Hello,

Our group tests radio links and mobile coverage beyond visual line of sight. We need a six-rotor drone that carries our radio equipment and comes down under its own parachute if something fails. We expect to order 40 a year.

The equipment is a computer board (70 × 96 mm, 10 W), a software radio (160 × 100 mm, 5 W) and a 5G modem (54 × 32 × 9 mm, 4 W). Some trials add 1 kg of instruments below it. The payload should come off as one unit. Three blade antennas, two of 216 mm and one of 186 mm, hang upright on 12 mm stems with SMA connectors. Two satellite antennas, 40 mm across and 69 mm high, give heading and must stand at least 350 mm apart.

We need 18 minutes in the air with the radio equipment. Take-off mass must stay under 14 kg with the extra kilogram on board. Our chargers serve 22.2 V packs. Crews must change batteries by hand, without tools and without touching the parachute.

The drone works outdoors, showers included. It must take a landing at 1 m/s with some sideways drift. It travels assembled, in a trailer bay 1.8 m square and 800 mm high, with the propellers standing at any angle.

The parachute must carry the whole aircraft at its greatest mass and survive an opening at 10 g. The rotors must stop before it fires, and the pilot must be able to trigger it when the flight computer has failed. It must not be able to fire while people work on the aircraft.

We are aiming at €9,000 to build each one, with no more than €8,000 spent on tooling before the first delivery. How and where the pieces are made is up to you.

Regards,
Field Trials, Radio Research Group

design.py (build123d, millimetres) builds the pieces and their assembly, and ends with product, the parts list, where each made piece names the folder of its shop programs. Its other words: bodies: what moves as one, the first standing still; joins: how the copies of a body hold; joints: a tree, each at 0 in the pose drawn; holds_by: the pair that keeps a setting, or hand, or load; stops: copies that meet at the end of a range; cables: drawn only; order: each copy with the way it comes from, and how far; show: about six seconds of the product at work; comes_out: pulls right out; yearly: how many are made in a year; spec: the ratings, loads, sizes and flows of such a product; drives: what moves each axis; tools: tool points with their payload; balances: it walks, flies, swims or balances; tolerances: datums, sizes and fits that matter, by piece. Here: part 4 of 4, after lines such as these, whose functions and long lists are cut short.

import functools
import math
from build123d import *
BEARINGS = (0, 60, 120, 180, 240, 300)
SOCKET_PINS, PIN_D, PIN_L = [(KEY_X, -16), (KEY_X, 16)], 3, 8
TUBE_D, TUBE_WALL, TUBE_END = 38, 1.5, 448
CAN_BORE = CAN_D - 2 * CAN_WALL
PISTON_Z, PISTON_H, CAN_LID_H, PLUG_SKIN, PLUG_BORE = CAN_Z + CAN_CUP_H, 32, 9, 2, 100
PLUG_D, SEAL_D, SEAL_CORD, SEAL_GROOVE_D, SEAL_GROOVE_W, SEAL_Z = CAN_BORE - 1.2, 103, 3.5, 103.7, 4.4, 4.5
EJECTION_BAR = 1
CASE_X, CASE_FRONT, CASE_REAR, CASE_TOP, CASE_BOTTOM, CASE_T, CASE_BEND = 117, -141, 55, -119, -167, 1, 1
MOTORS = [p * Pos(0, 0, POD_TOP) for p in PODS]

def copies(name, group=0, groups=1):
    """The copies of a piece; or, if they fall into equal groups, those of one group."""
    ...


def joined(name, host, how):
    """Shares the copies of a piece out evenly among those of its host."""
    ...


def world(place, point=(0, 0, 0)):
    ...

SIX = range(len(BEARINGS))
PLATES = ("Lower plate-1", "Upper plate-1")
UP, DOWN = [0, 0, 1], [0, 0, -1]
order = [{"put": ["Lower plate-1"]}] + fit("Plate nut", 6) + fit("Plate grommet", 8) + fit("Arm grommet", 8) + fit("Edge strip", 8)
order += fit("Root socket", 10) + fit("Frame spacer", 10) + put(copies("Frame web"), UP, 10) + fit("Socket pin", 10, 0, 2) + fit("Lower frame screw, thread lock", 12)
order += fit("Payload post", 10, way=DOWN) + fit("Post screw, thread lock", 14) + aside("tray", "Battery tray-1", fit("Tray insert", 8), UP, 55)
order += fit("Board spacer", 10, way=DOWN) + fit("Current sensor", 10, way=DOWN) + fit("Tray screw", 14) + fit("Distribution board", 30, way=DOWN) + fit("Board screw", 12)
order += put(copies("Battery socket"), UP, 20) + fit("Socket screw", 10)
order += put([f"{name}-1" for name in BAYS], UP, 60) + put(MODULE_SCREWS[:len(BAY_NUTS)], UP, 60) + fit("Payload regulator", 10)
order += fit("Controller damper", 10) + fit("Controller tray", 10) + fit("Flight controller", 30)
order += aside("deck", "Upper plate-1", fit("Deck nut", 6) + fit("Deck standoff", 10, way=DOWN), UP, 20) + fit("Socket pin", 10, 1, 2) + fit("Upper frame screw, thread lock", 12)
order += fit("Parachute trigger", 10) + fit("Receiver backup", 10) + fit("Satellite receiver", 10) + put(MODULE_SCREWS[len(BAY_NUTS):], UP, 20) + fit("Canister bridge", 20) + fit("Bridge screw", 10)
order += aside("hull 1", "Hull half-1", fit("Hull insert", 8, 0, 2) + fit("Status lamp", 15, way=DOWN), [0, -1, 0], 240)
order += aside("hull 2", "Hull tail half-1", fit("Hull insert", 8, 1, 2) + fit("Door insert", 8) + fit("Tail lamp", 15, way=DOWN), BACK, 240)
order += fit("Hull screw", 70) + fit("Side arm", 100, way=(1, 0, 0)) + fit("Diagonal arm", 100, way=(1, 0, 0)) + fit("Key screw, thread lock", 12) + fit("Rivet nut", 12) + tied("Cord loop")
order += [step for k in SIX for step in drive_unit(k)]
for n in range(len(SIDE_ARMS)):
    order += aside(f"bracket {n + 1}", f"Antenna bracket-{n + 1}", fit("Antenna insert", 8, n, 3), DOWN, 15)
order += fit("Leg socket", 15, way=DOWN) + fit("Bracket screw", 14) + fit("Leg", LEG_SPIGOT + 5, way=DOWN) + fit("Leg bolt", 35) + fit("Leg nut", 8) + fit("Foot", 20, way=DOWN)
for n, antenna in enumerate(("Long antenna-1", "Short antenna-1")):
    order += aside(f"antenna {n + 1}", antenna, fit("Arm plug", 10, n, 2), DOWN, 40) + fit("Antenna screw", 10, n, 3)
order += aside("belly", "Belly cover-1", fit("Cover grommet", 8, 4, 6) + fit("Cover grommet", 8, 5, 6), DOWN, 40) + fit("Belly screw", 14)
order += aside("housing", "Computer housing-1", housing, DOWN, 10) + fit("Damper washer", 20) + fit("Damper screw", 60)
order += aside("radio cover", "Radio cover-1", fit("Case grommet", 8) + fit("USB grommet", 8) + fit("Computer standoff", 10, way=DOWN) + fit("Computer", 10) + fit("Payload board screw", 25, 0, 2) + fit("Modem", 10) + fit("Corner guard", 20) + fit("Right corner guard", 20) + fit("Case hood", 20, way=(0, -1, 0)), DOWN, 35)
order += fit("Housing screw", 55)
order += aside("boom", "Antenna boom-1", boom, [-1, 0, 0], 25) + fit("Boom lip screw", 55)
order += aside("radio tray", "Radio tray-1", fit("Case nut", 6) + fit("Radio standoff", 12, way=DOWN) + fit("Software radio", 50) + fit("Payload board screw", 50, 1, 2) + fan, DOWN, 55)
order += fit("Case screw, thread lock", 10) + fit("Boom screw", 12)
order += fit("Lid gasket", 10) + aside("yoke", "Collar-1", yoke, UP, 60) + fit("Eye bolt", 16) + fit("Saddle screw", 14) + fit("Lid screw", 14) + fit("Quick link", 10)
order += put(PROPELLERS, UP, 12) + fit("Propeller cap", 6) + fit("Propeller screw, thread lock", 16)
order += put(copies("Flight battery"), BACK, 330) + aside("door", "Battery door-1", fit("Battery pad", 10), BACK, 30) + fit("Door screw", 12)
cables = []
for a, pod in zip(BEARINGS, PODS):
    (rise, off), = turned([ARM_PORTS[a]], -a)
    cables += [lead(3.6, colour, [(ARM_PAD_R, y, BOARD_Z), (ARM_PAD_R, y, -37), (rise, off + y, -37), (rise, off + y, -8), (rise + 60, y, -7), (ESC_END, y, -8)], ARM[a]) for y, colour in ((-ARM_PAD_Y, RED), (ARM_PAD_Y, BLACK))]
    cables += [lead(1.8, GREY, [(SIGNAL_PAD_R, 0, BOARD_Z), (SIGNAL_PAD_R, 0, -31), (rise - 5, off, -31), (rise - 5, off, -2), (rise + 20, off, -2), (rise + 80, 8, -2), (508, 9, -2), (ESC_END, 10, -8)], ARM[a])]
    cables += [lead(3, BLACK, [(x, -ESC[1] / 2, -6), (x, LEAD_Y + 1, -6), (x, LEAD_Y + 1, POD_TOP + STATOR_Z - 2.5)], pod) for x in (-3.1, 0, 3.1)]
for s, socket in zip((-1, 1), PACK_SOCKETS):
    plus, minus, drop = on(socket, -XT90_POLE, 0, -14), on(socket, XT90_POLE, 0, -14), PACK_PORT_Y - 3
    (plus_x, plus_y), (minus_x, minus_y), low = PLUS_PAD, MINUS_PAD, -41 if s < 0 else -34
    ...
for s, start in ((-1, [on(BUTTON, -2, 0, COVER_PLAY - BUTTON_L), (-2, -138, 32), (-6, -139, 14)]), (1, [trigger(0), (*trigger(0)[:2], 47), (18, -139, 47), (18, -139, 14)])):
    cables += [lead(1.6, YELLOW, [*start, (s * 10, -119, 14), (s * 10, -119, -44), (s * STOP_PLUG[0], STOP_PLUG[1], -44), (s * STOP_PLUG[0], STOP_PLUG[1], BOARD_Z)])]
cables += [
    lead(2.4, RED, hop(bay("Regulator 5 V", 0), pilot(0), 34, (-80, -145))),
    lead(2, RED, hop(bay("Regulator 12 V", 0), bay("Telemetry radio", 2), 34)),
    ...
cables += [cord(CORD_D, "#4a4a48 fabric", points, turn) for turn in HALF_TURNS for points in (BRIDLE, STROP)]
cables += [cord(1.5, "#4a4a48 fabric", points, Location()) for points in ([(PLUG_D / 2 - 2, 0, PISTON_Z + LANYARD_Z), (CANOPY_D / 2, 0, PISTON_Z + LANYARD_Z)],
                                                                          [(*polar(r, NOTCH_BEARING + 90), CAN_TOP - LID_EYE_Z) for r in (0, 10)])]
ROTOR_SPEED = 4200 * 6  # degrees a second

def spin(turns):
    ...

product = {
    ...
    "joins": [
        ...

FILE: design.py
        *[[pin, f"Root socket-{n // len(SOCKET_PINS) % len(BEARINGS) + 1}", "press"] for n, pin in enumerate(copies("Socket pin"))],
        *[[pin, plate, "press"] for n, plate in enumerate(PLATES) for pin in copies("Socket pin", n, 2)], *[[web, plate, "glue"] for web in copies("Frame web") for plate in PLATES],
        *[[ball, host, "snap"] for ball in copies("Controller damper") for host in ("Lower plate-1", "Controller tray-1")], ["Safety pin-1", "Safety switch-1", "snap"],
        # Knurled inserts, melted in with an iron
        *[[insert, host, "press"] for n, host in enumerate(("Hull half-1", "Hull tail half-1")) for insert in copies("Hull insert", n, 2)],
        *joined("Door insert", "Hull tail half", "press"), *joined("Tray insert", "Battery tray", "press"), *joined("Collar insert", "Collar", "press"), *joined("Housing insert", "Computer housing", "press"),
        *joined("Mount insert", "Fan mount", "press"), *joined("Boom insert", "Antenna boom", "press"),
        *[[insert, host, "press"] for insert, host in zip(copies("Antenna insert"), copies("Antenna bracket") + ["Antenna boom-1"])],
        # Self-clinching: the sheet flows into their undercuts; those in the 7075 plates are the hardened kind
        *joined("Plate nut", "Lower plate", "press"), *joined("Deck nut", "Upper plate", "press"), *joined("Deck standoff", "Upper plate", "press"),
        *joined("Case nut", "Radio tray", "press"), *joined("Radio standoff", "Radio tray", "press"), *joined("Computer standoff", "Radio cover", "press"),
        # Upset behind the tube's wall by a setting tool; the bulge isn't drawn
        *joined("Rivet nut", "Side arm", "crimp"),
        # Plugs hold by their spring contacts and pull out by hand
        *joined("Flight battery", "Battery socket", "press"),
        ["Antenna plug-1", "Long antenna-2", "press"], ["Arm plug-1", "Long antenna-1", "press"], ["Arm plug-2", "Short antenna-1", "press"],
        # Double-sided tape, heat-conducting under the speed controllers, the modem and the payload's regulator
        *joined("Speed controller", "Pod cover", "glue"), *joined("Battery pad", "Battery door", "glue"), ["Lid gasket-1", "Hull half-1", "glue"], ["Collar gasket-1", "Collar-1", "glue"],
        ["Flight controller-1", "Controller tray-1", "glue"], ["Modem-1", "Radio cover-1", "glue"], ["Payload regulator-1", "Lower plate-1", "glue"], ["Receiver backup-1", "Upper plate-1", "glue"], *joined("Modem antenna", "Computer housing", "glue"),
        # The canopy is packed between piston and lid; the lid is kept in by its O-ring's friction, and all three leave together
        ["Canopy-1", "Piston-1", "rests"], ["Canister lid-1", "Canopy-1", "rests"],
    ],
    "joints": [
        *[{"name": f"rotor {k + 1}", "type": "hinge", "on": "airframe", "moves": f"rotor {k + 1}", "at": world(MOTORS[k]), "axis": UP} for k in SIX],
        {"name": "ejection", "type": "slide", "on": "airframe", "moves": "parachute", "at": world(Pos(0, 0, PISTON_Z)), "axis": UP, "range": [0, 250], "comes_out": True, "holds_by": ["Canister seal-1", "Canister tube-1"]},
    ],
    "stops": [{"joint": "ejection", "at": 0, "between": ["Piston-1", "Canister base-1"]}],
    "drives": [{"joint": f"rotor {k + 1}", "by": [f"Motor stator-{k + 1}", f"Magnet ring-{k + 1}"], "rated": 0.8, "peak": 1.2, "speed": ROTOR_SPEED, "brake": False} for k in SIX],
    "tools": [{"on": "Radio tray-1", "at": world(Pos(0, (CASE_FRONT + CASE_REAR) / 2, CASE_BOTTOM)), "payload_kg": 1}],
    "balances": True,  # it flies; on the ground it stands on its four legs
    "tolerances": {
        "Canister tube": {"general": "ISO 2768-mK", "features": [{"at": [CAN_BORE / 2, 0, 120], "size": "H11"}]},
        "Piston": {"general": "ISO 2768-mK", "features": [{"at": [SEAL_GROOVE_D / 2, 0, SEAL_Z], "size": "h10", "ra": 1.6}, {"at": [0, PLUG_D / 2, PISTON_H / 2], "size": "h11"}]},
    },
    "cables": cables,
    "order": order,
    "show": [{"move": spin(1), "seconds": 1.5}, {"move": spin(4), "seconds": 1.5, "steady": True}, {"move": spin(13), "seconds": 2.5, "steady": True}, {"move": spin(14), "seconds": 1}],
    "spec": {"grams": 10000, "volts": 22.2, "watts": 1300, "run_hours": 0.3, "use": "outdoor",
             # Estimates too, all but the thrust lasting a moment only: full thrust of a rotor, a foot in a landing at 1 m/s and in a drifting one, payload at 3 g,
             # pressure and recoil of the ejection, and the canopy opening at 10 g on one strop
             "loads": [{"on": "Motor base-1", "newtons": 39, "way": UP}, {"on": "Foot-1", "newtons": 300, "way": UP}, {"on": "Foot-1", "newtons": 150, "way": [1, 0, 0]},
                       {"on": "Radio tray-1", "newtons": 63, "way": DOWN}, {"in": "Canister tube-1", "bar": EJECTION_BAR},
                       {"on": "Canister base-1", "newtons": round(EJECTION_BAR / 10 * math.pi / 4 * CAN_BORE ** 2), "way": DOWN},
                       {"on": "Side arm-1", "newtons": 1250, "way": UP, "at": world(Pos(150, 0, -TUBE_D / 2))}]},
}
